**Hand-over after the visit to the laboratory distributor**

They supply teaching and clinical labs and want a benchtop vortex mixer with a cup head: the user holds a tube against the cup and the liquid swirls. They expect to take 10,000 a year. To hit their shelf price, our factory cost has to stay under 50 US dollars without the mains lead.

**Vessels.** Round tubes from 1.5 ml (10.8 mm across) to 50 ml (29.3 mm), pressed on by the tip. Also flat-bottomed vessels up to 45 mm across. Users want to change between the two in seconds, without tools.

**Mixing.** Their written methods assume a circle of 2.5 to 4 mm at the middle of the head. Speed should be stepless from about 300 rpm to at least 2,800 rpm. It must run either continuously or only while a vessel is pressed on, and 12 N must be enough to start it. People lean on the head: allow 25 N, up to 25 mm off centre.

**Bench.** The space is 150 mm wide, 190 mm deep and 190 mm high, without the lead. It has to be carried from bench to bench, so 4.5 kg at most, yet it must not creep on a smooth bench at full speed.

**Surroundings.** Cold rooms at 4 °C to warm labs at 45 °C, with runs of up to half an hour. Tubes leak: 5 ml spilled at the head must not reach the electrics. Staff wipe everything with 70% ethanol.

**Mains.** 120 V, 60 Hz, through a detachable lead with the usual IEC 60320 C13 connector. It has to pass IEC 61010-1.

---

**What the orbit and the hand do to the machine**

I take a 3 mm circle, so everything that orbits sits 1.5 mm off the shaft. At 3,200 rpm (335 rad/s), an estimated 100 g of orbiting parts pulls with 0.1 × 0.0015 × 335² = 17 N. A 4 mm circle would also suit the methods, but raises that by a third.

The head alone, about 60 g, pulls with 10 N. It sits some 45 mm above any counterweight I can fit, which leaves a rocking couple of about 0.45 N m. The hand adds 25 N × 25 mm = 0.63 N m. These figures size the drive and the base.

**One column under the cup**

The motor stands upright directly under the head, with the controls on a sloping console in front. The alternative is a motor beside the head with a belt. Side by side that takes 61 mm for the motor, 72 for the head and 6 for walls: 139 of the 150 mm allowed in width. It would just fit, but it needs a second bearing housing, two pulleys and a belt, all out of the 50 dollars. The column comes to 172 of the 190 mm allowed in height and needs none of them.

**A motor the price allows**

A brushless motor would hold its speed under load, but needs a power supply and a drive board. With 50 dollars for the whole machine I choose a 25 W shaded-pole motor with a triac phase control in series. It gives 3,000 rpm at 0.016 N m, or 5 W, so about 20 W turns into heat. The price of this choice is that speed sags when a tube is pressed on.

**A cup that circles but doesn't spin**

A cup fixed to a crank pin would turn with the motor and twist the vessel out of the hand. So the pin is a post running in two 698 bearings, set 1.5 mm off centre in an aluminium eccentric on the motor shaft. An arm on the head's hub is tied to the frame by a short steel link. The head then only nods, by 1.5/38 rad or 2.3° each way. Rubber grommets in the link's eyes are stretched on 5.3 mm pivots, so there is no play to rattle.

The post is 303 stainless steel. Just above its collar it is 6.94 mm thick and sees 10 N × 40 mm plus the hand's 0.63 N m, about 1.03 N m. That gives 1,030 / 33 = 31 MPa. Even tripled by the sharp corner at the collar it is 93 MPa, against a fatigue strength of about 240 MPa.

**Starting by pressing**

The acetal hub slides 2.5 mm down the post against a spring. Its guide is 35 mm long; with a push 25 mm off centre it would jam only at a friction coefficient of 35 / (2 × 25) = 0.7, far above greased acetal on steel.

The spring gives 0.445 N/mm × 13 mm = 5.8 N at rest. A tongue on the hub presses the roller of a microswitch, set to click about 0.6 mm before the end. The hub then lands on the post's collar, so a leaning hand loads the bearings and not the switch.

**One insert, two faces**

The rubber insert has a cup 24 mm wide and 9 mm deep on one face and 60 studs on the other. Its rim snaps under the lip of a nylon cradle, and two tabs let the user peel it out and turn it over. Two separate heads would do the same, but one would always be in a drawer.

**Staying put at 4.5 kg**

A 3 mm steel counterweight opposite the offset pulls with about 13 N; its screws and the eccentric's off-centre bore add most of the rest. That nearly balances the sideways force, but not the couple. A cast-iron ballast of about 315 cm³ × 7.2 = 2.3 kg brings the machine to 3.8 kg. Its 37 N acts about 42 mm inside the line through the feet on one side: 1.6 N m against 0.45. Without the ballast about 0.6 N m would remain, too little margin with a tube on the head. The motor plate is screwed on the ballast's two cheeks, so the ballast is also the frame and soaks up heat. Four suction feet resist creep.

**Spills against heat**

Vents would cool the motor but let liquid in, so the case has none. The roof is hollowed round the head and leads most of a spill to the opening, where a rubber boot between roof and hub catches it. Its trough holds about 6 ml up to the edge of the cover's rim. It is emptied with the cradle unscrewed.

The lip inside the case's seam has 0.25 mm of play, and mains parts lie behind it. So a cord of silicone sponge, 1.5 mm thick, is squeezed between lip and cover: to 1.2 mm where the seam is level, and to 0.84 mm where it climbs at 45°.

Inside, a fan on the eccentric moves air past the motor to the walls. I estimate the air at 40 K above the room.

**Processes for 10,000 a year**

- Cover and tub are injection-moulded in flame-retardant ABS with 3 mm walls. The cover's sides lean 7.5° and the tub's 1°, so both draw freely. Each needs one slide, for the panel's holes and the inlet.
- Hub, cradle, fan, knob and its cap are moulded too. The hub's bore is reamed, and the cradle's groove under the lip is milled.
- Motor plate, counterweight and link are stamped and zinc-plated.
- Eccentric, post, spacer and pillar are turned, as their seats and lengths have to be cut anyway.
- The ballast is sand-cast; its seats, threads and drain hole are machined.
- Insert, boot and feet are pressed in rubber moulds.
- The label and the switch's insulating film are die-cut from PET, and the return spring is coiled from stainless wire.
- The speed board is etched on one side and soldered, and the wiring is cut, crimped and, at the potentiometer, soldered.

Bought in are the motor, bearings, microswitch, three-position rocker, potentiometer, C14 inlet, fuse holder, O-ring, sponge cord, grommets, cable ties, clips, motor spacers, nuts, washer and screws.

**Order of assembly**

Fuse holder, inlet and ballast go into the tub, then the plate with switch and motor. On the bench, the bearings are pressed on the post and the warmed eccentric is slid over them; fan, counterweight, spring and hub follow. This unit drops on the motor shaft and is held by two set screws, reached between the fan's blades. Then the touch switch is set, the link clipped on and the wiring laid.

The sponge cord is glued into the cover's rebate with its ends butted; boot, controls and board follow. With the cover lying beside the base, the lowest speed is trimmed. Once it is on the base, a sleeve pushes the boot's inner cuff onto the hub, four screws from below close the case, and the feet go in over them. Cradle and insert come last.

**Check against the brief**

- Size: met, 130 × 167 × 172 mm over inlet, knob and cup, in a space of 150 × 190 × 190. Mass: met, 3.8 kg of the 4.5 allowed.
- Circle: met, 3.0 mm at the middle, where the methods assume 2.5 to 4. Towards the edge the nod adds up to 0.9 mm each way at 22.5 mm radius.
- Speed: to be tested at both ends. The motor is rated above 2,800 rpm, but there is no feedback, and an empty head will run fast over much of the scale. If it can't hold 300 rpm, the board needs a speed sensor and a control loop, which aren't in the model.
- Tubes: met; the 10.8 mm tube goes right into the 24 mm cup, and the widest rests in the cup on its tip. Flat vessels: met, the studs reach 50 mm across for bottoms up to 45. Changeover: no tool is needed, but peeling the insert out may take up to about 45 N at the tab; to be tested. If users find that too stiff, the lip must grip the rim by less than its present 0.9 mm.
- Continuous or pressed running: met; the three-position rocker feeds the motor's control directly or through the microswitch.
- Starting force: about 8 N at the centre by estimate, more at the edge; to be tested. The link's peg must stay greased or the head may stick.
- 25 N on the head: to be tested on the whole head and drive; in the post it makes only 31 MPa, or about 93 MPa at the collar's corner.
- Creep: to be tested.
- Spill: missed. The trough's volume is enough; the cuffs' seal and the seam's are to be tested. But what misses the opening can also run down the console, where the rocker and potentiometer carry mains. Before release they must be splash-proof types that also seal their holes in the panel; this adds to the cost. Which types fit has to be worked out: the holes are let out downward so that the slide can draw, and there the rocker's rim overlaps its hole by only 0.8 mm and the potentiometer's nut by 0.4 mm. The model doesn't have the splash-proof controls yet.
- 4 to 45 °C and half-hour runs: to be tested. Air inside may reach 85 °C in a warm lab, which is close for ABS, and the fan does less at low speed. The walls' own temperature has to be worked out before release; if it leaves the ABS no margin, the case must change to a flame-retardant PC/ABS. The motor has a thermal cut-out.
- Ethanol: rubber and nylon stand it; the ABS is to be tested by repeated wiping, and stronger solvents attack it.
- Mains: met, with a motor wound for 120 V, 60 Hz and a C14 inlet. IEC 61010-1: to be tested. The rocker's off position has only a small contact gap, so the plug is the real disconnection.
- Cost: not costed; parts and labour, with the seal and the splash-proof controls, must still be added up against the 50 dollars.

design.py (build123d, millimetres) builds the pieces and their assembly, and ends with product, the parts list, where each made piece names the folder of its shop programs. Its other words: bodies: what moves as one, the first standing still; joins: how the copies of a body hold; joints: a tree, each at 0 in the pose drawn; after: joints that move first; holds_by: the pair that keeps a setting, or hand, or load; flexible: thin and springy; stops: copies that meet at the end of a range; loops: pins that close a linkage; followers: pushed along until they touch; springs: their two ends; order: each copy with the way it comes from, and how far; show: about six seconds of the product at work; comes_out: pulls right out; along: threaded on before the wire is fixed; pushed: stays until it is moved on; bends: pressed aside as the other moves; carries: the load of its use; yearly: how many are made in a year; spec: the ratings, loads, sizes and flows of such a product; harnesses: wires and cables with their ends, holds and runs, cut to length. Part 1 of 2:

FILE: design.py
"""Benchtop vortex mixer: a shaded-pole motor swings a rubber cup round a 3 mm orbit; pressing the cup starts it."""

import math
from functools import cache
from itertools import accumulate

from build123d import *


# Housing: half outlines (x, y) at the seam, from the rear to the front
REAR = [(0, -86), (22, -85), (42, -82.5), (55, -77.5), (62, -70), (64.5, -58), (64, -42), (64, -25), (65, -8), (63, 9)]
FRONT = [(59.5, 26), (55.5, 42), (50.5, 58), (45.5, 68), (37, 74), (22, 77.5), (0, 79)]
NOSE = [(57.5, 25), (47.5, 41), (28, 54.5), (0, 58.5)]  # the tower's round front
CONSOLE_ROOT = [(63.5, 2)]  # where the console grows out of the tower
WALL = 3
SEAM_REAR, SEAM_LOW, SEAM_FRONT = (-81, 56.5), (-25, 20.5), (74, 30.5)  # y, z
COVER_LEAN, TUB_LEAN = (7.5, 4, 4), (-1, -1, -1)  # draft at the sides, rear and front
BOTTOM, BOTTOM_R = 7.5, 4
FLOOR = BOTTOM + WALL
TOP_Y, TOP_Z, TOP_FALL, TOP_R = -60, 142.5, 11, 13  # the roof's crest, and how far it falls to TOP_END
TOP_END = 45
DISH_DEPTH, DISH_R, OPENING_D = 5.5, 27, 32.5
PANEL_FOOT, PANEL_LEAN = (76.5, 51), 30  # y, z; from upright
LEDGE_Z, LEDGE_FALL, SHOULDER_R, CONSOLE_R = 121, 10, 27, 3
LIP_H, LIP_PLAY, SEAL_H = 2, 0.25, 1.2  # SEAL_H: the cord on the lip, squeezed
FOOT_D, STEM_D = 28, 7  # stem
FEET = [(s * x, y) for x, y in ((49.5, -62), (33.5, 63)) for s in (-1, 1)]
CASE_SCREWS = [(s * x, y) for x, y in ((40, -67), (36.5, 52.5)) for s in (-1, 1)]
CASE_SEAT, CASE_RECESS_D = 10.5, 7
CASE_JOINT, CASE_POST, SOCKET_H, WEB_T = 41, (6.2, 5), 2, 1.2  # the cover's posts, oval against sinking, stand in sockets on the tub's bosses
TAPPING_D, TAPPING_HOLE, PILOT_D, PILOT_L, BOSS_D = 2.9, 3.2, 2.3, 22, 6  # thread-forming screws in ABS
BALLAST_SCREWS = [(-52, -2), (52, -2)]
BALLAST_PADS = [*BALLAST_SCREWS, (-42, -42), (42, -42), (0, 34)]
DRAIN, DRAIN_D, SPRUE, SPRUE_D = (40.5, -17.5), 6.5, (0, -4), 4
LABEL_W, LABEL_H, LABEL_T, LABEL_Z, LABEL_BOW = 58, 29, 0.2, 78.5, 250

# Mains inlet, IEC 60320 C14, and the controls
VOLTS, AMPS = 120, 1.5
INLET_AT, INLET_YAW, INLET_PANEL = (-22.5, -83.8, 41.5), 5, 2.5
INLET_W, INLET_H, INLET_T, INLET_CUT_W, INLET_CUT_H = 30, 22, 3, 27.5, 20
INLET_PINS, INLET_TABS = [(-7, -2), (0, 2), (7, -2)], 23  # live, earth, neutral, seen from outside; depth to the tabs' ends
CONTROL_Z, CONTROL_X = 71, 20  # half the spacing across the panel
ROCKER_D, ROCKER_HOLE, ROCKER_RIM, ROCKER_TIP, ROCKER_TAB_PITCH, ROCKER_TABS, ROCKER_PANEL = 24, 20, 3.5, 10, 5.5, 22, 2
ROCKER_KEY = (2, 0.9)  # width and height of the rib that keys it in the panel
ROCKER_R, ROCKER_TAB = 8.3, (4.8, 0.8)
ROCKER_BACK, ROCKER_AXLE, ROCKER_WELL = 4, (2, 20), (5, 16, 12.5)  # the rocker's underside below its axle, the axle, and the body's well
ROCKER_STEM, HEEL_R = (4.2, 11, 10.2), 1  # the rocker's stem, from the axle down
PLUNGER_D, PLUNGER_L, PLUNGER_LIFT, ROCKER_PLAY = 2.4, 5, 0.4, 0.1
CLICK_WIRE, CLICK_COILS, CLICK_FREE, CLICK_FITTED = 0.35, 10, 9.2, 7.32  # the plunger's spring
BLADE_Z, BLADE_W, BLADE_T, BLADE_EARS, BLADE_PLAY = -11, 4, 0.5, 7, 0.3  # the contact blade, which rocks on the common terminal; its play in degrees
BLADE_NOTCH, BLADE_FLAT, BLADE_R = (1, 0.4), 1.5, 5  # half width and depth of its notch; where its horns start, and their radius
POT_D, POT_DEPTH, POT_BUSH, POT_SHAFT, POT_SPLINES, POT_SPLINE_L, POT_LENGTH, POT_TURN = 16.5, 9, 7, 6, 18, 7, 15, 300
POT_LUG_PITCH, POT_LUG_END, POT_LUG_Z, POT_KEY = 5, 17.5, -3.55, 7.8
TICKS = 11
KNOB_D, KNOB_TOP_D, KNOB_H, KNOB_GAP, CAP_D, CAP_SINK = 13, 11.5, 10, 3, 9.5, 0.8
BOARD_AT, BOARD_SIZE, BOARD_T = (0, 22, 116), (54, 36), 1.6  # it hangs under the roof, parts downward
BOARD_HOLES = [(-22.5, -13.5), (22.5, -13.5), (-3.5, 13.5)]
FUSE_AT, FUSE_SIZE, FUSE_EARS, FUSE_EAR_T, FUSE_TABS, FUSE_TAB_L = (13, -70, 20), (26, 11, 15), 33, 2.5, 18, 8  # holder beside the inlet

# Head
AXIS_Y, THROW = -31, 1.5  # half the 3 mm orbit
NECK_Z, NECK_D, RIBS = 142.5, 22, 8
THREAD_D, THREAD_PITCH, THREAD_L = 16, 1.5, 8.5  # the neck has room for no longer a thread; the hub's hollow stud would break before it strips
CORD_D, CORD_GROOVE = 1.5, (2, 1.25)  # O-ring that locks the cradle's thread; width and depth of its groove
CRADLE_D, RIM_Z, RIM_T, LIP_TOP = 72, 17.5, 2.2, 20.5
LIP_D, GROOVE_D, GROOVE_W = 62.6, 64.6, 2  # width of the groove
NOTCH_W, NOTCH_Y, WINDOW_D, WINDOW_R, WINDOWS = 31, 27, 10.5, 18.5, 6
DOME_H, CUP_D, CUP_DEPTH, TAB_W, TAB_REACH = 12, 24, 9, 12, 38
STUD_RINGS, STUD_D, STUD_H = [(6, 6), (12, 12), (18, 18), (24, 24)], 3, 3  # radius and number

# Boot between the roof and the neck
BOOT_T, BOOT_R, BOOT_Z, CUFF_H = 1, 3, 122, 4  # wall; corners and underside of its fold
RIM_D, RIM_WALL, RIM_BOTTOM, CUFF_T = 48, 1.8, 129.5, 1.8  # the cover's rim that its outer cuff is tied on
LAND_D, LAND_Z, LAND_GRIP, FOLD_D = 26.5, 127.5, 0.6, 32  # the hub's land that its inner cuff is stretched on
TIE_W, TIE_T = 2.5, 1

# Drive
BALLAST_Z, SLAB_H, SLAB = FLOOR + 1, 25, [(57, -55.5), (57.5, 5), (48, 43), (25, 43), (23, 68)]
CHEEK_X, CHEEK_Y, CHEEK_W, CHEEK_L = 42, -18, 18, 64
WELL_AT, WELL_SIZE, WELL_DRAIN_D = (0, AXIS_Y + 21), (42, 72, 15.5), 6
BALLAST_TAP, POST_TAP, WEIGHT_TAP = (5, 0.8, 12), (4, 0.7, 10), (3, 0.5, 9)  # size, pitch, depth
MOTOR_DROP, MOTOR_STACK, MOTOR_STUDS, MOTOR_STUD_L, MOTOR_TABS = 10, 16, 48, 19, [(6, -44), (-6, -44)]
SHAFT_D, SHAFT_FLAT, SHAFT_L, HOUSING_D, HOUSING_H = 8, 7, 30, 20, 14
PLATE_Z, PLATE_T, PLATE_BEND_R, PLATE_W, PLATE_Y, PLATE_GAP = 68, 2, 2, 98, (-52, 25), 39
PLATE_SCREWS, PILLAR_AT = [(-42, -42), (42, -42), (-42, 6)], (39, 0)
TIE_AT, UPRIGHT_TIE, EARTH_AT = (-42.5, 18.5), (-13.5, 79), (10, 78)  # x, y on the plate; x, z on its upright
PLATE_HOLES = [(at, 5.5) for at in (*PLATE_SCREWS, PILLAR_AT, TIE_AT)] + [((s * MOTOR_STUDS / 2, AXIS_Y), 4.5) for s in (-1, 1)]
UPRIGHT_HOLES = [(UPRIGHT_TIE, 5.5), (EARTH_AT, 4.3)]
UPRIGHT_X, UPRIGHT_Y, UPRIGHT_TOP = (-20, 30), -58, 111  # y of its inner face
ECCENTRIC_D, ECCENTRIC_H, NOSE_H, SET_SCREW_Z, SET_SCREW_L, LEAD_IN = 32, 35, 1.5, 8, 12, 0.4
SET_SCREWS = [(0, SHAFT_FLAT - SHAFT_D / 2), (90, SHAFT_D / 2)]  # angle, and radius of the tip
FAN_D, FAN_SEAT_D, FAN_FLAT, FAN_H, FAN_T, FAN_HUB, FAN_BLADES = 45, 30, 14, 27, 1.5, 3, 8  # FAN_FLAT: from the axis
BEARING_D, BEARING_BORE, BEARING_W, INNER_RING_D, SPACER_L = 19, 8, 6, 11.5, 4  # 698, with C3 play
JOURNAL_D, SEAT_D = BEARING_BORE + 0.006, BEARING_D - 0.01  # bearing seats: light press fits
BEARING_STACK, END_GAP = 2 * BEARING_W + SPACER_L, 0.2  # the gap keeps the counterweight's screws from loading the balls
WEIGHT_T, WEIGHT_R, WEIGHT_SPAN, WEIGHT_HOLE, WEIGHT_SCREWS = 3, 22, 130, 16.5, [(9, -8.5), (9, 8.5)]
SHOULDER_D, COLLAR_D, COLLAR_T, COLLAR_Z, GUIDE_D, GUIDE_L = 11, 15, 1.7, 110.5, 7, 35  # COLLAR_Z: its top, where the hub lands
CLIP_T, CLIP_GROOVE = 0.7, 0.9
ARM_Z, ARM_L, ARM_T, ARM_W, PEG_L, TONGUE_W = 116, 38, 3, 14, 9, 12
LINK_T, LINK_W, EYE_D, PILLAR_AF, PILLAR_STUD = 1.5, 13, 8, 10, 10
GROMMET_D, GROMMET_BORE, GROMMET_FLANGE, PIVOT_D = 12, 5, 1.8, 5.3  # the pivots stretch the grommets, so the link has no backlash
STROKE, SLIDE_PLAY = 2.5, 0.06
SPRING_D, SPRING_WIRE, SPRING_COILS, SPRING_FREE = 14.5, 1, 8, 42
SWITCH_T, SWITCH_HOLES, SWITCH_PLUNGER, SWITCH_GAP = 10.3, [(-11.1, 5.15), (11.1, -5.15)], (6.3, 10.75), 0.2  # V3 microswitch
SWITCH_COMMON, SWITCH_CONTACT = -9, -1.5  # its tabs: common, and normally open
LEVER_AT, LEVER_L, LEVER_TILT, LEVER_SWING, ROLLER_D, ROLLER_RISE = (-11.5, 8.2), 25, 6.9, 6.8, 4.8, 3.6
SWITCH_SLOT, SWITCH_SLOT_W = 1, 3.3  # it is set up or down in its slots, to click 0.6 before the stroke ends
SHIELD_H, SHIELD_T, FLANGE_NUT_H = 27, 0.25, 4.6

BALLAST_H = PLATE_Z - BALLAST_Z
PLATE_TOP = PLATE_Z + PLATE_T
MOTOR_Z = PLATE_Z - MOTOR_DROP
ECCENTRIC_Z = MOTOR_Z + HOUSING_H
ECCENTRIC_TOP = ECCENTRIC_Z + ECCENTRIC_H
POCKET_H = BEARING_STACK + END_GAP
POST_Z = ECCENTRIC_TOP - END_GAP
HUB_Z = COLLAR_Z + STROKE
POST_TOP, DECK_Z = HUB_Z + GUIDE_L, NECK_Z - 3
POST_D = GUIDE_D - SLIDE_PLAY
GROMMET_Z, GROMMET_H = ARM_Z + ARM_T + 0.5, LINK_T + 2 * GROMMET_FLANGE
LINK_Z = GROMMET_Z + GROMMET_FLANGE
PEG_AT = (ARM_L - THROW, AXIS_Y)
LINK_L = math.dist(PILLAR_AT, PEG_AT)
PILLAR_H = GROMMET_Z + GROMMET_H + 2.5 - PLATE_TOP
SWITCH_Y = UPRIGHT_Y - PLATE_T - SHIELD_T - SWITCH_T / 2
SPRING_FITTED = DECK_Z - COLLAR_Z
AXLE_Z = ROCKER_RIM - 2
HEAD_TURN = 360 * THREAD_L / THREAD_PITCH
UP = (Align.CENTER, Align.CENTER, Align.MIN)
DOWN = (Align.CENTER, Align.CENTER, Align.MAX)


def tan(degrees):
    return math.tan(math.radians(degrees))


def panel_y(z):
    return PANEL_FOOT[0] - (z - PANEL_FOOT[1]) * tan(PANEL_LEAN)


def seam_z(y):
    """The seam sweeps up from its lowest place to the rear and to the front."""
    end_y, end_z = SEAM_REAR if y < SEAM_LOW[0] else SEAM_FRONT
    way = min((y - SEAM_LOW[0]) / (end_y - SEAM_LOW[0]), 1)
    return SEAM_LOW[1] + (end_z - SEAM_LOW[1]) * math.sin(way * math.pi / 2) ** 2


def roof_z(x, y):
    """The roof falls to the front in an arch, and is dished round the head."""
    arch = TOP_Z - TOP_FALL * ((y - TOP_Y) / (TOP_END - TOP_Y)) ** 2
    return arch - DISH_DEPTH * math.exp(-(x**2 + (y - AXIS_Y) ** 2) / DISH_R**2)


def rear_y(z):
    return REAR[0][1] + (z - SEAM_REAR[1]) * tan(COVER_LEAN[1])


PANEL = Plane((0, panel_y(CONTROL_Z), CONTROL_Z), x_dir=(-1, 0, 0), z_dir=(0, 1, tan(PANEL_LEAN)))
KNOB_SEAT, ROCKER_SEAT = PANEL.location * Pos(-CONTROL_X, 0), PANEL.location * Pos(CONTROL_X, 0)
ROCKER_PIVOT = ROCKER_SEAT * Pos(0, 0, AXLE_Z) * Rot(-ROCKER_TIP, 0, 0)
PLUNGER_SEAT, BLADE_SEAT = ROCKER_PIVOT * Pos(0, 0, -CLICK_FITTED), ROCKER_SEAT * Pos(0, 0, BLADE_Z) * Rot(ROCKER_TIP, 0, 0)
POT_SEAT = KNOB_SEAT * Pos(0, 0, -WALL)
BOARD_SEAT = Pos(BOARD_AT) * Rot(0, 180, 0)
FUSE_SCREWS = [(FUSE_AT[0] + s * FUSE_EARS / 2, FUSE_AT[1]) for s in (-1, 1)]
INLET_SEAT = Pos(INLET_AT) * Rot(0, 0, -INLET_YAW) * Rot(90, 0, 0)
LABEL_SEAT = Pos(0, rear_y(LABEL_Z) - 0.08, LABEL_Z) * Rot(90 - COVER_LEAN[1], 0, 0)  # on its adhesive
MOTOR_SEAT = Pos(0, AXIS_Y, MOTOR_Z) * Rot(0, 0, 180)
UPRIGHT_SEAT = Pos(0, UPRIGHT_Y) * Rot(90, 0, 0)
EARTH_SEAT = UPRIGHT_SEAT * Pos(EARTH_AT)
LINK_SEAT = Pos(*PILLAR_AT, LINK_Z) * Rot(0, 0, math.degrees(math.atan2(PILLAR_AT[1] - PEG_AT[1], PILLAR_AT[0] - PEG_AT[0])))
LEVER_SEAT = Pos(*LEVER_AT, SWITCH_T / 2) * Rot(0, 0, LEVER_TILT)  # this and the roller: in the switch
ROLLER_AT = (LEVER_SEAT * Pos(LEVER_L, ROLLER_RISE)).position
SWITCH_SEAT = Plane((round(ROLLER_AT.X), SWITCH_Y - SWITCH_T / 2, ARM_Z - SWITCH_GAP - ROLLER_D / 2 - ROLLER_AT.Y), x_dir=(-1, 0, 0), z_dir=(0, 1, 0)).location


def on_shaft(z):
    return Pos(0, AXIS_Y, z)


def on_post(z):
    return Pos(-THROW, AXIS_Y, z)


def section(half, z, lean, inset):
    """An outline at height z: it leans from the seam by the draft, and lies inset inside the skin."""
    side, rear, front = (tan(a) for a in lean)
    width = max(x for x, y in REAR)
    points = []
    for x, y in half:
        rise = z - seam_z(y)
        points.append(Vector(x * (1 - side * rise / width), y * (1 - rise * (rear / -REAR[0][1] if y < 0 else front / half[-1][1])), z))
    steps = [0, *accumulate(math.dist(a, b) for a, b in zip(half, half[1:]))]
    ends = [Vector(0, 1) if half[0][0] else Vector(1, 0), Vector(-1, 0)]
    skin = Edge.make_spline(points, ends, parameters=steps, scale=False)
    points = [p + skin.tangent_at(p).rotate(Axis.Z, 90) * inset for p in points]
    right = Edge.make_spline(points, ends, parameters=steps, scale=False)
    back = [Edge.make_line(points[0], (-points[0].X, points[0].Y, z))] if half[0][0] else []
    return Wire([right, right.mirror(Plane.YZ), *back])


def drafted(half, z0, z1, lean, inset=0):
    return Solid.make_loft([section(half, z, lean, inset) for z in (z0, z1)], ruled=True)


@cache
def under_seam(lift=0):
    """All that lies below the seam, or below a line so much higher."""
    with BuildPart() as under:
        with BuildSketch(Plane.YZ):
            with BuildLine():
                seam = Spline([(y, seam_z(y) + lift) for y in range(-140, 141, 7)])
                Polyline(seam @ 1, (140, -60 + lift), (-140, -60 + lift), seam @ 0)
            make_face()
        extrude(amount=130 + lift, both=True)
    return under.part


def cover_body(inset):
    """Tower and console as one solid, inset inside the skin."""
    roof = Face.make_surface_from_array_of_points([[(x, y, roof_z(x, y) - inset) for x in range(-72, 73, 8)] for y in range(-95, 74, 8)], tol=0.02)
    with BuildPart() as tower:
        add(drafted(REAR + NOSE, 15 - inset, 150, COVER_LEAN, inset))
        add(Solid.extrude(roof, (0, 0, 50)), mode=Mode.SUBTRACT)
        fillet(tower.faces().sort_by(Axis.Z)[-1].edges(), TOP_R - inset)
    with BuildPart() as console:
        add(drafted(CONSOLE_ROOT + REAR[-1:] + FRONT, 16 - inset, 150, COVER_LEAN, inset))
        with BuildSketch(Plane.YZ) as profile:
            corner_z = (LEDGE_Z - panel_y(0) * tan(LEDGE_FALL)) / (1 - tan(PANEL_LEAN) * tan(LEDGE_FALL))
            Polygon((-20, 0), (panel_y(0), 0), (panel_y(corner_z), corner_z), (-20, LEDGE_Z + 20 * tan(LEDGE_FALL)), align=None)
            fillet(profile.vertices().sort_by(Axis.Y)[2], SHOULDER_R)
            if inset:
                offset(amount=-inset)
        extrude(amount=80, both=True, mode=Mode.INTERSECT)
        if not inset:
            sides = console.faces().filter_by(GeomType.BSPLINE)
            fillet([e for e in sides.edges() if e.geom_type != GeomType.LINE and e.center().Z > 40 and sum(e in f.edges() for f in sides) == 1 and e.center().Y > 4], CONSOLE_R)
    return tower.part + console.part


@cache
def cover_skin():
    return cover_body(0)


def pilot():
    """The hole of a thread-forming screw, upward from the current places."""
    Cone(PILOT_D / 2, PILOT_D / 2 - PILOT_L * tan(0.5), PILOT_L, align=UP, mode=Mode.SUBTRACT)


def cover_posts():
    """What hangs from the roof: four posts webbed to the corners, the board's bosses and the boot's rim."""
    with BuildPart() as posts:
        for x, y in CASE_SCREWS:
            corner = Pos(x, y) * Rot(0, 0, math.degrees(math.atan2(y if y < 0 else y / 4, x)))
            foot = max(seam_z(1.15 * y) + 2 * LIP_H, CASE_JOINT + SOCKET_H) + 1
            with BuildSketch(Plane(corner).offset(CASE_JOINT)):
                SlotOverall(*CASE_POST)
            extrude(amount=TOP_Z - CASE_JOINT, taper=-0.5)
            with BuildSketch(Plane(corner).offset(foot)):
                with Locations((CASE_POST[0] / 2 + 9.5, 0)):
                    Rectangle(20, WEB_T)
            extrude(amount=TOP_Z - foot, taper=-0.5)
        with Locations(*[(x, y, CASE_JOINT) for x, y in CASE_SCREWS]):
            pilot()
        with Locations(*[(BOARD_SEAT * Pos(at)).position for at in BOARD_HOLES]):
            Cone(BOSS_D / 2, BOSS_D / 2 + 0.2, PILOT_L, align=UP)
            pilot()
        with Locations(on_shaft(RIM_BOTTOM)):
            Cone(RIM_D / 2, RIM_D / 2 + 0.12, 12, align=UP)
            Cone(RIM_D / 2 - RIM_WALL, RIM_D / 2 - RIM_WALL - 0.12, 12, align=UP, mode=Mode.SUBTRACT)
    return posts.part


@cache
def cover_hollow():
    """The room in the cover and below its rim, with the rebate for the tub's lip and the seats of the controls."""
    with BuildPart() as hollow:
        add(drafted(REAR + FRONT, 10, 70, COVER_LEAN, WALL / 2 - LIP_PLAY / 2) & under_seam(LIP_H + SEAL_H))
        add(cover_body(WALL))
        add(under_seam())
        with BuildSketch(Plane(ROCKER_SEAT).offset(-ROCKER_PANEL)):  # thinned for the rocker's snaps
            Circle(ROCKER_D / 2 + 2)
        with BuildSketch(Plane(KNOB_SEAT * Pos(0, 1.5 - POT_KEY, 1.45 - WALL))):  # pocket for the potentiometer's tab
            Rectangle(2.8, 4.4)
        extrude(amount=4, dir=(0, 0, -1))
        add(cover_posts(), mode=Mode.SUBTRACT)
    return hollow.part


@cache
def panel_cuts():
    """The two holes and the speed scale in the console's panel."""
    # The slide draws out level, so each hole is let out downward under its rim
    slant, back = math.cos(math.radians(PANEL_LEAN)), (0, -1, 0)
    with BuildPart() as cuts:
        for seat, d, depth in ((ROCKER_SEAT, ROCKER_HOLE, ROCKER_PANEL + 0.1), (KNOB_SEAT, POT_BUSH + 0.3, WALL + 0.1)):
            drop = depth * tan(PANEL_LEAN)
            with BuildSketch(Plane(Pos(0, 1) * seat * Pos(0, -drop / 2))):
                SlotCenterToCenter(drop, d, rotation=90)
            extrude(amount=1 + depth / slant, dir=back)
        with BuildSketch(Plane(Pos(0, 1) * ROCKER_SEAT * Pos(0, ROCKER_HOLE / 2))):  # keyway
            Rectangle(ROCKER_KEY[0] + 0.1, 2 * ROCKER_KEY[1])
        extrude(amount=1 + (ROCKER_PANEL + 0.1) / slant, dir=back)
        with BuildSketch(Plane(Pos(0, 1) * KNOB_SEAT)):
            with PolarLocations(KNOB_D / 2 + 4, TICKS, 90 - POT_TURN / 2, POT_TURN, endpoint=True):
                Rectangle(3.5, 0.8)
        extrude(amount=1.35, dir=back)
    return cuts.part


def head_opening():
    return on_shaft(TOP_Z - 15) * Solid.make_cone(OPENING_D / 2 - 0.1, OPENING_D / 2 + 0.1, 20)


def make_cover():
    with BuildPart() as cover:
        add(cover_skin())
        add([cover_hollow(), panel_cuts(), head_opening()], mode=Mode.SUBTRACT)
    return cover.part


def tub_body(inset):
    with BuildPart() as body:
        add(drafted(REAR + FRONT, BOTTOM + inset, 65 + inset, TUB_LEAN, inset))
        fillet(body.faces().sort_by(Axis.Z)[0].edges(), BOTTOM_R - inset)
    return body.part


@cache
def tub_skin():
    """The tub's outside, with what is sunk into it from below."""
    with BuildPart() as skin:
        add(tub_body(0))
        with Locations(*[(x, y, BOTTOM) for x, y in CASE_SCREWS]):
            Cone(CASE_RECESS_D / 2, CASE_RECESS_D / 2 - 0.1, CASE_SEAT - BOTTOM, align=UP, mode=Mode.SUBTRACT)
        with Locations((*SPRUE, BOTTOM)):  # dimple round the gate
            Cone(SPRUE_D / 2 + 2, SPRUE_D / 2 + 1.5, 0.4, align=UP, mode=Mode.SUBTRACT)
            Cone(SPRUE_D / 2, SPRUE_D / 2 + 0.1, 0.4, align=UP)
    return skin.part


@cache
def tub_hollow():
    """The room in the tub and above its rim, with the lip, the bosses of case and fuse holder, the ballast's pads and the floor's holes."""
    with BuildPart() as hollow:
        with Locations((0, 0, FLOOR)):
            Box(240, 260, 100, align=UP)
        add(under_seam(), mode=Mode.SUBTRACT)
        add(drafted(REAR + FRONT, 12, 70, COVER_LEAN, WALL / 2 + LIP_PLAY / 2) & under_seam(LIP_H) - under_seam(-1), mode=Mode.SUBTRACT)
        add(tub_body(WALL))
        with Locations(*[(x, y, FLOOR) for x, y in CASE_SCREWS]):
            Cone(5.05, 4.7, CASE_JOINT + SOCKET_H - FLOOR, align=UP, mode=Mode.SUBTRACT)
        with Locations(*[(x, y, CASE_JOINT) for x, y in CASE_SCREWS]):
            Cone(CASE_POST[0] / 2 + 0.15, CASE_POST[0] / 2 + 0.7, SOCKET_H, align=UP)
        with Locations(*[(x, y, FLOOR) for x, y in FUSE_SCREWS]):
            Cone(BOSS_D / 2 + 0.2, BOSS_D / 2, FUSE_AT[2] - FLOOR, align=UP, mode=Mode.SUBTRACT)
            Cone(PILOT_D / 2 - 0.09, PILOT_D / 2, FUSE_AT[2] - FLOOR, align=UP)
        with Locations(*[(x, y, FLOOR) for x, y in BALLAST_PADS]):
            Cone(6, 5.5, BALLAST_Z - FLOOR, align=UP, mode=Mode.SUBTRACT)
        with Locations(*[(x, y, CASE_SEAT) for x, y in CASE_SCREWS]):
            Cone(TAPPING_HOLE / 2, TAPPING_HOLE / 2 + 0.27, CASE_JOINT - CASE_SEAT, align=UP)
        for places, d in ((FEET, STEM_D), (BALLAST_SCREWS, 5.5), ([DRAIN], DRAIN_D)):
            with Locations(*[(x, y, BOTTOM) for x, y in places]):
                Cone(d / 2, d / 2 + 0.05, WALL + 2, align=UP)
    return hollow.part


@cache
def inlet_cuts():
    """Cut-out for the C14 inlet, and a flat seat for its flange. Both are drafted to draw straight back."""
    slant = (WALL + 1) * tan(INLET_YAW + 0.5)
    with BuildPart() as cuts:
        with BuildSketch(Plane(INLET_SEAT).offset(-WALL - 1)):
            Rectangle(INLET_CUT_W - 0.1, INLET_CUT_H - 0.1)
        with BuildSketch(Plane(INLET_SEAT * Pos(slant / 2, 0))):
            Rectangle(INLET_CUT_W - 0.1 + slant, INLET_CUT_H)
        loft()
        with BuildSketch(Plane(INLET_SEAT)):
            Rectangle(INLET_W + 0.6, INLET_H + 0.6)
        extrude(amount=30, taper=-INLET_YAW - 0.5)
    return cuts.part


def make_tub():
    with BuildPart() as tub:
        add(tub_skin())
        add([tub_hollow(), inlet_cuts()], mode=Mode.SUBTRACT)
    return tub.part


def make_label():
    with BuildPart() as label:
        with Locations(Pos(0, 0, -LABEL_BOW) * Rot(90, 0, 0)):
            Cylinder(LABEL_BOW + LABEL_T, 2 * LABEL_H)
            Cylinder(LABEL_BOW, 2 * LABEL_H, mode=Mode.SUBTRACT)
        with BuildSketch():
            RectangleRounded(LABEL_W, LABEL_H, 1.5)
        extrude(amount=10, both=True, mode=Mode.INTERSECT)
    return label.part


def make_foot():
    """A suction cup as it stands under the mixer's weight."""
    r, stem = FOOT_D / 2, STEM_D / 2
    with BuildPart() as foot:
        with BuildSketch(Plane.XZ):
            with BuildLine():
                TangentArc((0, 2.8), (r - 1, 0), tangent=(1, 0))
                Polyline((r - 1, 0), (r, 0), (r, 0.9))
                RadiusArc((r, 0.9), (6, 4.8), -32)
                Polyline((6, 4.8), (5.5, BOTTOM), (stem, BOTTOM), (stem, FLOOR), (stem + 1.5, FLOOR), (stem + 1.5, FLOOR + 1), (stem - 0.5, FLOOR + 3.5), (1.5, FLOOR + 3.5), (1.3, 6), (0, 6), (0, 2.8))  # button
            make_face()
        revolve()
    return foot.part


@cache
def cradle_cuts():
    """The two openings for the insert's tabs, and the windows."""
    with BuildPart() as cuts:
        with BuildSketch(Plane.XY.offset(RIM_Z - 9)):
            with Locations((0, NOTCH_Y + 8), (0, -NOTCH_Y - 8)):
                RectangleRounded(NOTCH_W, 16, 7.5)
        extrude(amount=15, taper=-1.5)
        with BuildSketch(Plane.XY.offset(3)):
            with PolarLocations(WINDOW_R, WINDOWS, 90):
                Circle(WINDOW_D / 2)
        extrude(amount=10, taper=-1.5)
    return cuts.part


def cradle_moulding():
    r, neck, thread, lip, ledge = CRADLE_D / 2, NECK_D / 2, THREAD_D / 2, LIP_D / 2, RIM_Z - GROOVE_W / 2
    core = thread - THREAD_PITCH / 2
    with BuildPart() as cradle:
        with BuildSketch(Plane.XZ):
            with BuildLine():
                Polyline((core + 0.08, THREAD_L), (core, 0), (neck, 0), (neck + 0.1, 2.2))
                ThreePointArc((neck + 0.1, 2.2), (22, 7), (r - 1.2, RIM_Z - 2.5))
                RadiusArc((r - 1.2, RIM_Z - 2.5), (r, RIM_Z), -3.3)
                RadiusArc((r, RIM_Z), (r - 3, LIP_TOP), -3.1)
                Line((r - 3, LIP_TOP), (lip + 0.8, LIP_TOP))
                RadiusArc((lip + 0.8, LIP_TOP), (lip, LIP_TOP - 0.9), -1)
                Line((lip, LIP_TOP - 0.9), (lip - 0.1, ledge))
                ThreePointArc((lip - 0.1, ledge), (22, 9.6), (neck, 4.8))
                Polyline((neck, 4.8), (thread + 2.05, 4.8), (thread + 1.85, THREAD_L), (core + 0.08, THREAD_L))
            make_face()
        revolve()
        with PolarLocations(neck - 0.3, RIBS):
            Cone(1.1, 1.3, 3.8, align=UP)
        add(cradle_cuts(), mode=Mode.SUBTRACT)
    return cradle.part


def make_cradle():
    """Its groove squeezes the insert's rim by 0.2."""
    with BuildPart() as cradle:
        add(cradle_moulding())
        Cylinder(THREAD_D / 2, THREAD_L, align=UP, mode=Mode.SUBTRACT)  # tapped in the same set-up as the groove
        with Locations((0, 0, RIM_Z)):
            Cylinder(GROOVE_D / 2, GROOVE_W, mode=Mode.SUBTRACT)  # milled, as the shop's moulds can't strip so deep a lip
    return cradle.part


def make_insert():
    """Cup on one face, studs on the other. The cup takes the tip of any tube up to 50 ml."""
    r, dome, half, cup = GROOVE_D / 2 - 0.1, LIP_D / 2 - 0.3, RIM_T / 2, CUP_D / 2
    with BuildPart() as insert:
        with BuildSketch(Plane.XZ):
            with BuildLine():
                Polyline((0, DOME_H - CUP_DEPTH), (0, -half), (r - 0.4, -half), (r, 0), (r - 0.4, half), (dome, half))
                ThreePointArc((dome, half), (22, 7.9), (cup + 0.6, DOME_H))
                Line((cup + 0.6, DOME_H), (cup, DOME_H))
                TangentArc((0, DOME_H - CUP_DEPTH), (cup, DOME_H), tangent=(1, 0))
            make_face()
        revolve()
        with BuildPart() as tabs:
            with BuildSketch():
                with Locations((0, TAB_REACH - TAB_W / 2), (0, TAB_W / 2 - TAB_REACH)):
                    Circle(TAB_W / 2)
            extrude(amount=half, both=True)
            fillet(tabs.edges().filter_by(GeomType.CIRCLE), 0.7)
        for radius, count in STUD_RINGS:
            with Locations((0, 0, -half)), PolarLocations(radius, count):
                Cone(STUD_D / 2 - 0.4, STUD_D / 2, STUD_H, align=DOWN)
    return insert.part


def hub_moulding():
    """Slides on the post and carries the cradle and the boot. Its arm, through the link, keeps the head from spinning; its tongue presses the touch switch."""
    neck, land, thread, bore, (wide, deep) = NECK_D / 2, LAND_D / 2, THREAD_D / 2, GUIDE_D / 2, CORD_GROOVE
    top, deck, low, step = NECK_Z - HUB_Z, DECK_Z - HUB_Z, ARM_Z - HUB_Z, LAND_Z - HUB_Z
    with BuildPart() as hub:
        with BuildSketch(Plane.XY.offset(low)):
            Polygon((0, -ARM_W / 2 - 2), (ARM_L, -4.5), (ARM_L, 4.5), (0, ARM_W / 2 + 2), align=None)
            with Locations((ARM_L, 0)):
                Circle(4.5)
            RectangleRounded(TONGUE_W, AXIS_Y - SWITCH_Y + 4.5, 2, align=(Align.CENTER, Align.MAX))
            Circle(land, mode=Mode.SUBTRACT)
        extrude(amount=ARM_T)
        with BuildSketch(Plane.XZ):
            Polygon((bore - 0.1, 0), (5.7, 0), (5.95, deck), (8.3, deck), (8.5, step + 4.5), (10.4, step + 2.5), (11.3, step - 1.5), (11.5, low), (land + 0.9, low), (land + 0.75, step), (land, step),
                    (land - 0.04, step + CUFF_H), (neck + 0.1, step + CUFF_H + 2.5), (neck, top), (thread + wide, top), (thread + wide, top - deep), (thread, top - deep), (thread, top + THREAD_L),
                    (5.2, top + THREAD_L), (5.1, GUIDE_L), (bore - 0.42, GUIDE_L), align=None)
        revolve()
        with Locations((0, 0, step + CUFF_H + 0.5)), PolarLocations(neck + 0.1, RIBS, 180 / RIBS):
            Cone(1.1, 0.9, top - step - CUFF_H - 0.5, align=UP)
        with Locations((ARM_L, 0, low + ARM_T)):
            Cone(PIVOT_D / 2 + 0.04, PIVOT_D / 2 - 0.04, PEG_L, align=UP)
        chamfer(hub.edges().filter_by(lambda e: e.center().X > ARM_L - PIVOT_D).sort_by(Axis.Z)[-1], 0.6)
        with Locations((ARM_L, 0, low)):
            Cone(1.1, 0.9, ARM_T + PEG_L - 2, align=UP, mode=Mode.SUBTRACT)
    return hub.part


def make_hub():
    with BuildPart() as hub:
        add(hub_moulding())
        Cylinder(GUIDE_D / 2, GUIDE_L, align=UP, mode=Mode.SUBTRACT)  # reamed and greased, so that the head neither rocks nor sticks
    return hub.part


def make_boot():
    """Shuts the roof's opening against spills; its fold, of 40 Shore A, takes the orbit and the stroke. The origin lies under the fold, on the shaft's axis."""
    # The inner cuff is drawn off centre by the throw, as it sits
    outer, inner, bore = RIM_D / 2, FOLD_D / 2, LAND_D / 2 - LAND_GRIP
    rim, land, bend = RIM_BOTTOM - BOOT_Z, LAND_Z - BOOT_Z, BOOT_R + BOOT_T
    with BuildPart() as boot:
        with BuildSketch(Plane.XZ):
            with BuildLine():
                Polyline((outer - BOOT_R, BOOT_T), (0, BOOT_T), (0, 0), (outer - BOOT_R, 0))
                RadiusArc((outer - BOOT_R, 0), (outer + BOOT_T, bend), -bend)
                Polyline((outer + BOOT_T, bend), (outer + BOOT_T, rim - 1), (outer + CUFF_T, rim), (outer + CUFF_T, rim + CUFF_H), (outer, rim + CUFF_H), (outer, bend))
                RadiusArc((outer, bend), (outer - BOOT_R, BOOT_T), BOOT_R)
            make_face()
        revolve()
        with Locations((-THROW, 0)):
            Hole(inner + BOOT_R)
        with BuildSketch(Plane.XZ.shift_origin((-THROW, 0, 0))):
            with BuildLine():
                Line((inner + BOOT_R, BOOT_T), (inner + BOOT_R, 0))
                RadiusArc((inner + BOOT_R, 0), (inner - BOOT_T, bend), bend)
                Polyline((inner - BOOT_T, bend), (inner - BOOT_T, land), (bore, land), (bore, land + CUFF_H), (inner - 1, land + CUFF_H), (inner, land + 1), (inner, bend))
                RadiusArc((inner, bend), (inner + BOOT_R, BOOT_T), -BOOT_R)
            make_face()
        revolve(axis=Axis((-THROW, 0, 0), (0, 0, 1)))
    return boot.part


def make_post():
    """The origin lies under the shoulder, on the upper bearing. The collar seats the spring, whose friction keeps the post from turning in the hub."""
    journal, stem, shoulder, collar, groove = JOURNAL_D / 2, POST_D / 2, SHOULDER_D / 2, COLLAR_D / 2, -BEARING_STACK - CLIP_GROOVE
    top, seat, tip = POST_TOP - POST_Z, COLLAR_Z - POST_Z, -BEARING_STACK - 2
    with BuildPart() as post:
        with BuildSketch(Plane.XZ):
            Polygon((0, tip), (journal - LEAD_IN, tip), (journal, tip + LEAD_IN), (journal, groove), (3, groove), (3, -BEARING_STACK), (journal, -BEARING_STACK), (journal, 0),  # groove for DIN 6799 6
                    (shoulder, 0), (shoulder, seat - COLLAR_T), (collar, seat - COLLAR_T), (collar, seat), (stem, seat), (stem, top - LEAD_IN), (stem - LEAD_IN, top), (0, top), align=None)
        revolve()
        with Locations((0, 0, top)):
            tapped(*POST_TAP)
    return post.part


def tapped(d, pitch, depth):
    """A blind tapped hole downward from the current places, drilled three pitches deeper."""
    core, drilled = (d - pitch) / 2, depth + 3 * pitch
    Cylinder(d / 2, depth, align=DOWN, mode=Mode.SUBTRACT)
    Cylinder(core, drilled, align=DOWN, mode=Mode.SUBTRACT)
    with Locations((0, 0, -drilled)):
        Cone(0, core, core / tan(59), align=DOWN, mode=Mode.SUBTRACT)


def make_spacer():
    with BuildPart() as spacer:
        Cylinder(SHOULDER_D / 2, SPACER_L, align=UP)
        Hole(BEARING_BORE / 2 + 0.1)
    return spacer.part


def fan_seat(tight=0):
    """Round, with a flat that drives the fan."""
    with BuildSketch(mode=Mode.PRIVATE) as seat:
        Circle(FAN_SEAT_D / 2 - tight)
        with Locations((FAN_FLAT - tight, 0)):
            Rectangle(FAN_SEAT_D, FAN_SEAT_D, align=(Align.MIN, Align.CENTER), mode=Mode.SUBTRACT)
    return seat.sketch


def make_eccentric():
    """Its nose stands on the inner ring of the motor's upper bearing, and it grips two diameters of the shaft."""
    shoulder = ECCENTRIC_H - FAN_HUB
    with BuildPart() as eccentric:
        Cylinder(SHOULDER_D / 2, NOSE_H, align=UP)
        with Locations((0, 0, NOSE_H)):
            Cylinder(ECCENTRIC_D / 2, shoulder - NOSE_H, align=UP)
        chamfer(eccentric.edges().filter_by(GeomType.CIRCLE).group_by(SortBy.RADIUS)[-1].sort_by(Axis.Z)[0], 0.5)
        extrude(Pos(0, 0, shoulder) * fan_seat(), amount=FAN_HUB)
        Hole(SHAFT_D / 2 + 0.01)
        Cone(SHAFT_D / 2 + LEAD_IN, SHAFT_D / 2 - LEAD_IN, 2 * LEAD_IN, align=UP, mode=Mode.SUBTRACT)
        with Locations((-THROW, 0, ECCENTRIC_H)):
            Hole(SEAT_D / 2, POCKET_H)
            Hole(WEIGHT_HOLE / 2, POCKET_H + 2.5)  # clears the inner ring and the clip
            Cone(BEARING_D / 2 - LEAD_IN, BEARING_D / 2 + LEAD_IN, 2 * LEAD_IN, align=DOWN, mode=Mode.SUBTRACT)
        with Locations(*[(x, y, ECCENTRIC_H) for x, y in WEIGHT_SCREWS]):
            tapped(*WEIGHT_TAP)
        with Locations(*[Pos(0, 0, SET_SCREW_Z) * Rot(0, 0, angle) * Rot(0, 90, 0) for angle, _ in SET_SCREWS]):
            Cylinder(2, ECCENTRIC_D, align=UP, mode=Mode.SUBTRACT)  # M4 set screws
    return eccentric.part


def make_fan():
    """Draws air up past the motor and throws it at the cover's walls. It is shut in between the eccentric's shoulder and the counterweight. The origin lies on its top face."""
    r, root = FAN_D / 2, ECCENTRIC_D / 2
    with BuildPart() as fan:
        Cylinder(r, FAN_T, align=DOWN)
        Cylinder(root + 1, FAN_HUB, align=DOWN)
        with BuildSketch(Plane.XY.offset(-FAN_T)):
            with PolarLocations((r + root) / 2, FAN_BLADES, 180 / FAN_BLADES):
                Rectangle(r - root - 0.8, FAN_T)
        extrude(amount=FAN_T - FAN_H, taper=0.55)
        extrude(fan_seat(0.05), amount=-FAN_HUB, mode=Mode.SUBTRACT)
    return fan.part


def make_counterweight():
    """Stands opposite the throw; its ring holds the bearings in the eccentric."""
    with BuildPart() as weight:
        with BuildSketch() as outline:
            with BuildLine():
                arc = CenterArc((0, 0), WEIGHT_R, -WEIGHT_SPAN / 2, WEIGHT_SPAN)
                Polyline(arc @ 1, (0, 0), arc @ 0)
            make_face()
            with Locations((-THROW, 0)):
                Circle(WEIGHT_HOLE / 2 + 1.6 * WEIGHT_T)
            fillet(outline.vertices().filter_by(lambda v: abs(v.Y) > 1), 2)
            with Locations((-THROW, 0)):
                Circle(WEIGHT_HOLE / 2, mode=Mode.SUBTRACT)
            with Locations(*WEIGHT_SCREWS):
                Circle(1.7, mode=Mode.SUBTRACT)
        extrude(amount=WEIGHT_T)
    return weight.part


def make_link():
    """Its eyes hold rubber grommets, so that it swings without a knock."""
    with BuildPart() as link:
        with BuildSketch():
            with Locations((-LINK_L / 2, 0)):
                SlotCenterToCenter(LINK_L, LINK_W)
            with Locations((0, 0), (-LINK_L, 0)):
                Circle(EYE_D / 2, mode=Mode.SUBTRACT)
        extrude(amount=LINK_T)
    return link.part


def make_pillar():
    """The link's pivot. Its M5 stud is also the fourth screw of the motor plate."""
    shoulder, pivot = GROMMET_Z - PLATE_TOP, PIVOT_D / 2
    groove = shoulder + GROMMET_H
    with BuildPart() as pillar:
        with BuildSketch():
            RegularPolygon(PILLAR_AF / 2, 6, major_radius=False)
        extrude(amount=shoulder)
        with BuildSketch(Plane.XZ):
            Polygon((0, -PILLAR_STUD), (1.9, -PILLAR_STUD), (2.5, 0.6 - PILLAR_STUD), (2.5, -PLATE_T), (1.9, -PLATE_T), (1.9, 0), (pivot, shoulder), (pivot, groove), (2, groove), (2, groove + CLIP_GROOVE), (pivot, groove + CLIP_GROOVE),  # groove for DIN 6799 4
                    (pivot, PILLAR_H - 0.3), (pivot - 0.3, PILLAR_H), (0, PILLAR_H), align=None)
        revolve()
    return pillar.part


def plate_outline(end):
    """The plate seen from above, with the strip for the upright running back to y = end."""
    with BuildSketch() as outline:
        with Locations((0, sum(PLATE_Y) / 2)):
            Rectangle(PLATE_W, PLATE_Y[1] - PLATE_Y[0])
        with Locations((0, AXIS_Y - HOUSING_D / 2 - 1)):
            Rectangle(PLATE_GAP, 100, align=(Align.CENTER, Align.MIN), mode=Mode.SUBTRACT)
        with Locations((UPRIGHT_X[0], end)):
            Rectangle(UPRIGHT_X[1] - UPRIGHT_X[0], PLATE_Y[0] - end, align=Align.MIN)
        fillet(outline.vertices().filter_by(lambda v: v.Y > end + 1), PLATE_T)
    return outline.sketch


def upright_outline(bottom):
    """The upright in the product's x and z, from bottom up."""
    left, right = UPRIGHT_X
    with BuildSketch(mode=Mode.PRIVATE) as outline:
        Polygon((left, bottom), (right, bottom), (right, UPRIGHT_TOP), (left, UPRIGHT_TOP), align=None)
        fillet(outline.vertices().group_by(Axis.Y)[-1], PLATE_T)
    return outline.sketch

def make_plate():
    """The motor hangs under it on spacers, bearing and tabs through the gap; the upright carries the touch switch."""
    start = UPRIGHT_Y + PLATE_BEND_R
    with BuildPart() as plate:
        with BuildSketch(Plane.YZ.offset(UPRIGHT_X[0])):
            with Locations((start, PLATE_BEND_R + PLATE_T)):
                Circle(PLATE_BEND_R + PLATE_T)
                Circle(PLATE_BEND_R, mode=Mode.SUBTRACT)
                Rectangle(10, 10, align=Align.MAX, mode=Mode.INTERSECT)
        extrude(amount=UPRIGHT_X[1] - UPRIGHT_X[0])
        with BuildSketch():
            add(plate_outline(start))
            for at, d in PLATE_HOLES:
                with Locations(at):
                    Circle(d / 2, mode=Mode.SUBTRACT)
        extrude(amount=PLATE_T)
        with BuildSketch(Plane(Pos(0, 0, -PLATE_Z) * UPRIGHT_SEAT)):
            add(upright_outline(PLATE_TOP + PLATE_BEND_R))
            for at, d in UPRIGHT_HOLES:
                with Locations(at):
                    Circle(d / 2, mode=Mode.SUBTRACT)
            with Locations(*[(p.X, p.Z) for p in switch_screws()]):
                SlotCenterToCenter(2 * SWITCH_SLOT, SWITCH_SLOT_W, rotation=90, mode=Mode.SUBTRACT)
        extrude(amount=PLATE_T)
    return plate.part


def make_shield():
    """Insulates the touch switch's terminals from the upright."""
    with BuildPart() as shield:
        with BuildSketch() as outline:
            add(upright_outline(UPRIGHT_TOP - SHIELD_H))
            fillet(outline.vertices().group_by(Axis.Y)[0], PLATE_T)
            with Locations(*[(p.X, p.Z) for p in switch_screws()]):
                Circle(1.6, mode=Mode.SUBTRACT)
        extrude(amount=SHIELD_T)
    return shield.part


def switch_screws():
    return [(SWITCH_SEAT * Pos(x, y)).position for x, y in SWITCH_HOLES]


def ballast_casting(stock=0):
    """Gives the mixer its mass and soaks up the motor's heat. The plate lies on the two cheeks."""
    with BuildPart() as casting:
        with BuildSketch() as slab:
            Polygon(*SLAB, *[(-x, y) for x, y in SLAB[::-1]], align=None)
            fillet(slab.vertices(), 6)
        extrude(amount=SLAB_H, taper=3)
        with BuildSketch(Plane.XY.offset(SLAB_H)):
            with Locations((-CHEEK_X, CHEEK_Y), (CHEEK_X, CHEEK_Y)):
                RectangleRounded(CHEEK_W, CHEEK_L, 5)
        extrude(amount=BALLAST_H + stock - SLAB_H, taper=2)
        with BuildSketch(Plane.XY.offset(SLAB_H)):  # well for the motor's coil and lower bearing
            with Locations(WELL_AT):
                RectangleRounded(*WELL_SIZE[:2], 6)
        extrude(amount=-WELL_SIZE[2], taper=3, mode=Mode.SUBTRACT)
        _, well, deck, _ = casting.faces().filter_by(Plane.XY).group_by(Axis.Z)
        fillet([*well.edges(), *(edge for wire in deck[0].inner_wires() for edge in wire.edges())], 3)
        with Locations((0, AXIS_Y, SLAB_H)), GridLocations(MOTOR_STUDS, 0, 2, 1):  # room for the heads of the motor's studs
            Cone(5.2, 5.8, 3, align=DOWN, mode=Mode.SUBTRACT)
    return casting.part


def make_ballast():
    with BuildPart() as ballast:
        add(ballast_casting())
        with Locations(*[(x, y, BALLAST_H) for x, y in (*PLATE_SCREWS, PILLAR_AT)], *[Pos(x, y) * Rot(180, 0, 0) for x, y in BALLAST_SCREWS]):
            tapped(*BALLAST_TAP)
        with Locations(WELL_AT):
            Hole(WELL_DRAIN_D / 2)
    return ballast.part


def make_spring():
    with BuildPart() as spring:
        Cylinder(SPRING_D / 2, SPRING_FITTED, align=UP)
        Hole(SPRING_D / 2 - SPRING_WIRE)
    return spring.part


def splines(tight=0):
    """The section of a 6 mm shaft with 18 splines."""
    with BuildSketch(mode=Mode.PRIVATE) as shape:
        Circle(POT_SHAFT / 2 - tight)
        with PolarLocations(POT_SHAFT / 2, POT_SPLINES, 180 / POT_SPLINES):
            Rectangle(0.5, 0.4, mode=Mode.SUBTRACT)
    return shape.sketch


def make_knob():
    with BuildPart() as knob:
        Cone(KNOB_D / 2, KNOB_TOP_D / 2, KNOB_H, align=UP)
        with Locations((0, 0, 2)), PolarLocations(KNOB_D / 2 + 1.3, 8, 22.5):  # flutes
            Cone(1.7, 2.35, KNOB_H - 2, align=UP, mode=Mode.SUBTRACT)
        with Locations((0, KNOB_TOP_D / 2 - 0.3)):  # pointer
            Cone(1.3, 0.6, KNOB_H, align=UP)
        with Locations((0, 0, KNOB_H)):
            Hole(CAP_D / 2 - 0.8, CAP_SINK)
        Cone(POT_BUSH / 2 + 0.8, POT_SHAFT / 2 + 0.05, POT_LENGTH - POT_SPLINE_L - WALL - KNOB_GAP + 0.2, align=UP, mode=Mode.SUBTRACT)
        extrude(splines(-0.03), amount=KNOB_H, taper=0.5, mode=Mode.SUBTRACT)  # the shaft's split springs its splines into these
    return knob.part


def make_cap():
    with BuildPart() as cap:
        Cylinder(CAP_D / 2 + 0.3, 1.2, align=UP)
        fillet(cap.edges().sort_by(Axis.Z)[-1], 0.7)
        Cylinder(CAP_D / 2 - 0.85, CAP_SINK, align=DOWN)
        with Locations((0, CAP_D / 2 - 1.2, 1.2)):  # index
            Box(1, 4, 1, mode=Mode.SUBTRACT)
    return cap.part


def make_board():
    with BuildPart() as board:
        with BuildSketch():
            Rectangle(*BOARD_SIZE)
            with Locations(*BOARD_HOLES):
                Circle(TAPPING_HOLE / 2, mode=Mode.SUBTRACT)
        extrude(amount=BOARD_T)
    return board.part


# Bought units. The motor has the stock frame and studs' pitch, and is ordered with a short 8 mm shaft in ball bearings, short studs and its tabs in front.
# The potentiometer is the insulated kind for mains.


def make_motor_stator():
    with BuildPart() as stator:
        with BuildSketch(Plane.XY.offset(-2)):
            with Locations((0, -10)):
                RectangleRounded(61, 64, 3)
            Circle(15, mode=Mode.SUBTRACT)
            with Locations((0, -24.05)):
                Rectangle(36.6, 11.5, mode=Mode.SUBTRACT)  # window for the coil
            with GridLocations(MOTOR_STUDS, 0, 2, 1):
                Circle(2.1, mode=Mode.SUBTRACT)
        extrude(amount=-MOTOR_STACK)
    return stator.part


def make_motor_coil():
    with BuildPart() as coil:
        with Locations((0, -35.9, -2 - MOTOR_STACK / 2)):
            Box(34.8, 34.2, MOTOR_STACK + 22)
            fillet(coil.edges().filter_by(Axis.X), 5)
            Box(61, 12.2, MOTOR_STACK, mode=Mode.SUBTRACT)
        with Locations(*[(x, y, 9) for x, y in MOTOR_TABS]):
            Box(4.8, 0.8, 8, align=UP)
    return coil.part


def make_motor_brackets():
    with BuildPart() as brackets:
        with BuildSketch(Plane.XZ):
            Polygon((-29.5, -2), (-16, -2), (-16, 5), (16, 5), (16, -2), (29.5, -2), (29.5, 0), (18, 0), (18, 7), (-18, 7), (-18, 0), (-29.5, 0), align=None)
        extrude(amount=6.5, both=True)
        with Locations((0, 0, 5)):
            Cylinder(HOUSING_D / 2, HOUSING_H - 5, align=UP)
        mirror(about=Plane.XY.offset(-2 - MOTOR_STACK / 2))
        with Locations((0, 0, -MOTOR_STACK - 4)), GridLocations(MOTOR_STUDS, 0, 2, 1):
            Cylinder(2, MOTOR_STACK + 4 + MOTOR_STUD_L, align=UP)  # M4 studs
            Cylinder(3.5, 2.8, align=DOWN)
        Hole(SHAFT_D / 2 + 0.04)
        with Locations((0, 0, HOUSING_H)):
            Hole(INNER_RING_D / 2 + 0.3, BEARING_W + 0.1)
    return brackets.part


def make_motor_rotor():
    with BuildPart() as rotor:
        with Locations((0, 0, -2 - MOTOR_STACK / 2)):
            Cylinder(14.7, MOTOR_STACK + 3)
            Cylinder(SHAFT_D / 2 + 1.5, MOTOR_STACK + 13.8)  # shoulders
        with Locations((0, 0, SHAFT_L)):
            Cylinder(SHAFT_D / 2, SHAFT_L + MOTOR_STACK + 19, align=DOWN)
        chamfer(rotor.edges().sort_by(Axis.Z)[-1], LEAD_IN)
        with Locations((SHAFT_D / 2 - SHAFT_FLAT - 1, 0, SHAFT_L)):
            Box(2, SHAFT_D, SHAFT_L - HOUSING_H - SET_SCREW_Z + 3, align=DOWN, mode=Mode.SUBTRACT)
        with Locations((0, 0, HOUSING_H)):
            Cylinder(INNER_RING_D / 2, BEARING_W, align=DOWN)  # the upper bearing's inner ring
    return rotor.part


def make_inlet():
    with BuildPart() as inlet:
        with BuildSketch():
            RectangleRounded(INLET_W, INLET_H, 0.6)
        extrude(amount=INLET_T)
        Box(INLET_CUT_W - 0.3, INLET_CUT_H - 0.3, 15, align=DOWN)
        with BuildSketch(Plane.XY.offset(INLET_T)) as mouth:
            Polygon((-12.3, -8.3), (12.3, -8.3), (12.3, 3.3), (7.3, 8.3), (-7.3, 8.3), (-12.3, 3.3), align=None)
            fillet(mouth.vertices().group_by(Axis.Y)[0], 2.5)
        extrude(amount=-16.5, mode=Mode.SUBTRACT)
        with BuildSketch(Plane.XZ):  # snaps
            Polygon((INLET_CUT_W / 2 - 0.5, -INLET_PANEL - 0.1), (INLET_CUT_W / 2 + 1, -INLET_PANEL - 0.1), (INLET_CUT_W / 2 - 0.5, -10), align=None)
            mirror(about=Plane.YZ)
        extrude(amount=4, both=True)
        with Locations(*[(x, y, -INLET_TABS) for x, y in INLET_PINS]):
            Box(0.8, 4.8, 9, align=UP)
        with Locations(*[(x, y, -14) for x, y in INLET_PINS]):
            Box(2, 4, 15, align=UP)
    return inlet.part


def make_fuse_holder():
    length, width, height = FUSE_SIZE
    with BuildPart() as holder:
        with BuildSketch():
            SlotCenterToCenter(FUSE_EARS, 7)
            with GridLocations(FUSE_EARS, 0, 2, 1):
                Circle(TAPPING_HOLE / 2, mode=Mode.SUBTRACT)
        extrude(amount=FUSE_EAR_T)
        Box(length, width, height, align=UP)
        with Locations((0, 0, height)):
            Box(FUSE_TABS - 8, width - 3, 3, align=UP)  # grip of the fuse's carrier
            with GridLocations(FUSE_TABS, 0, 2, 1):
                Box(0.8, 4.8, FUSE_TAB_L, align=UP)
    return holder.part
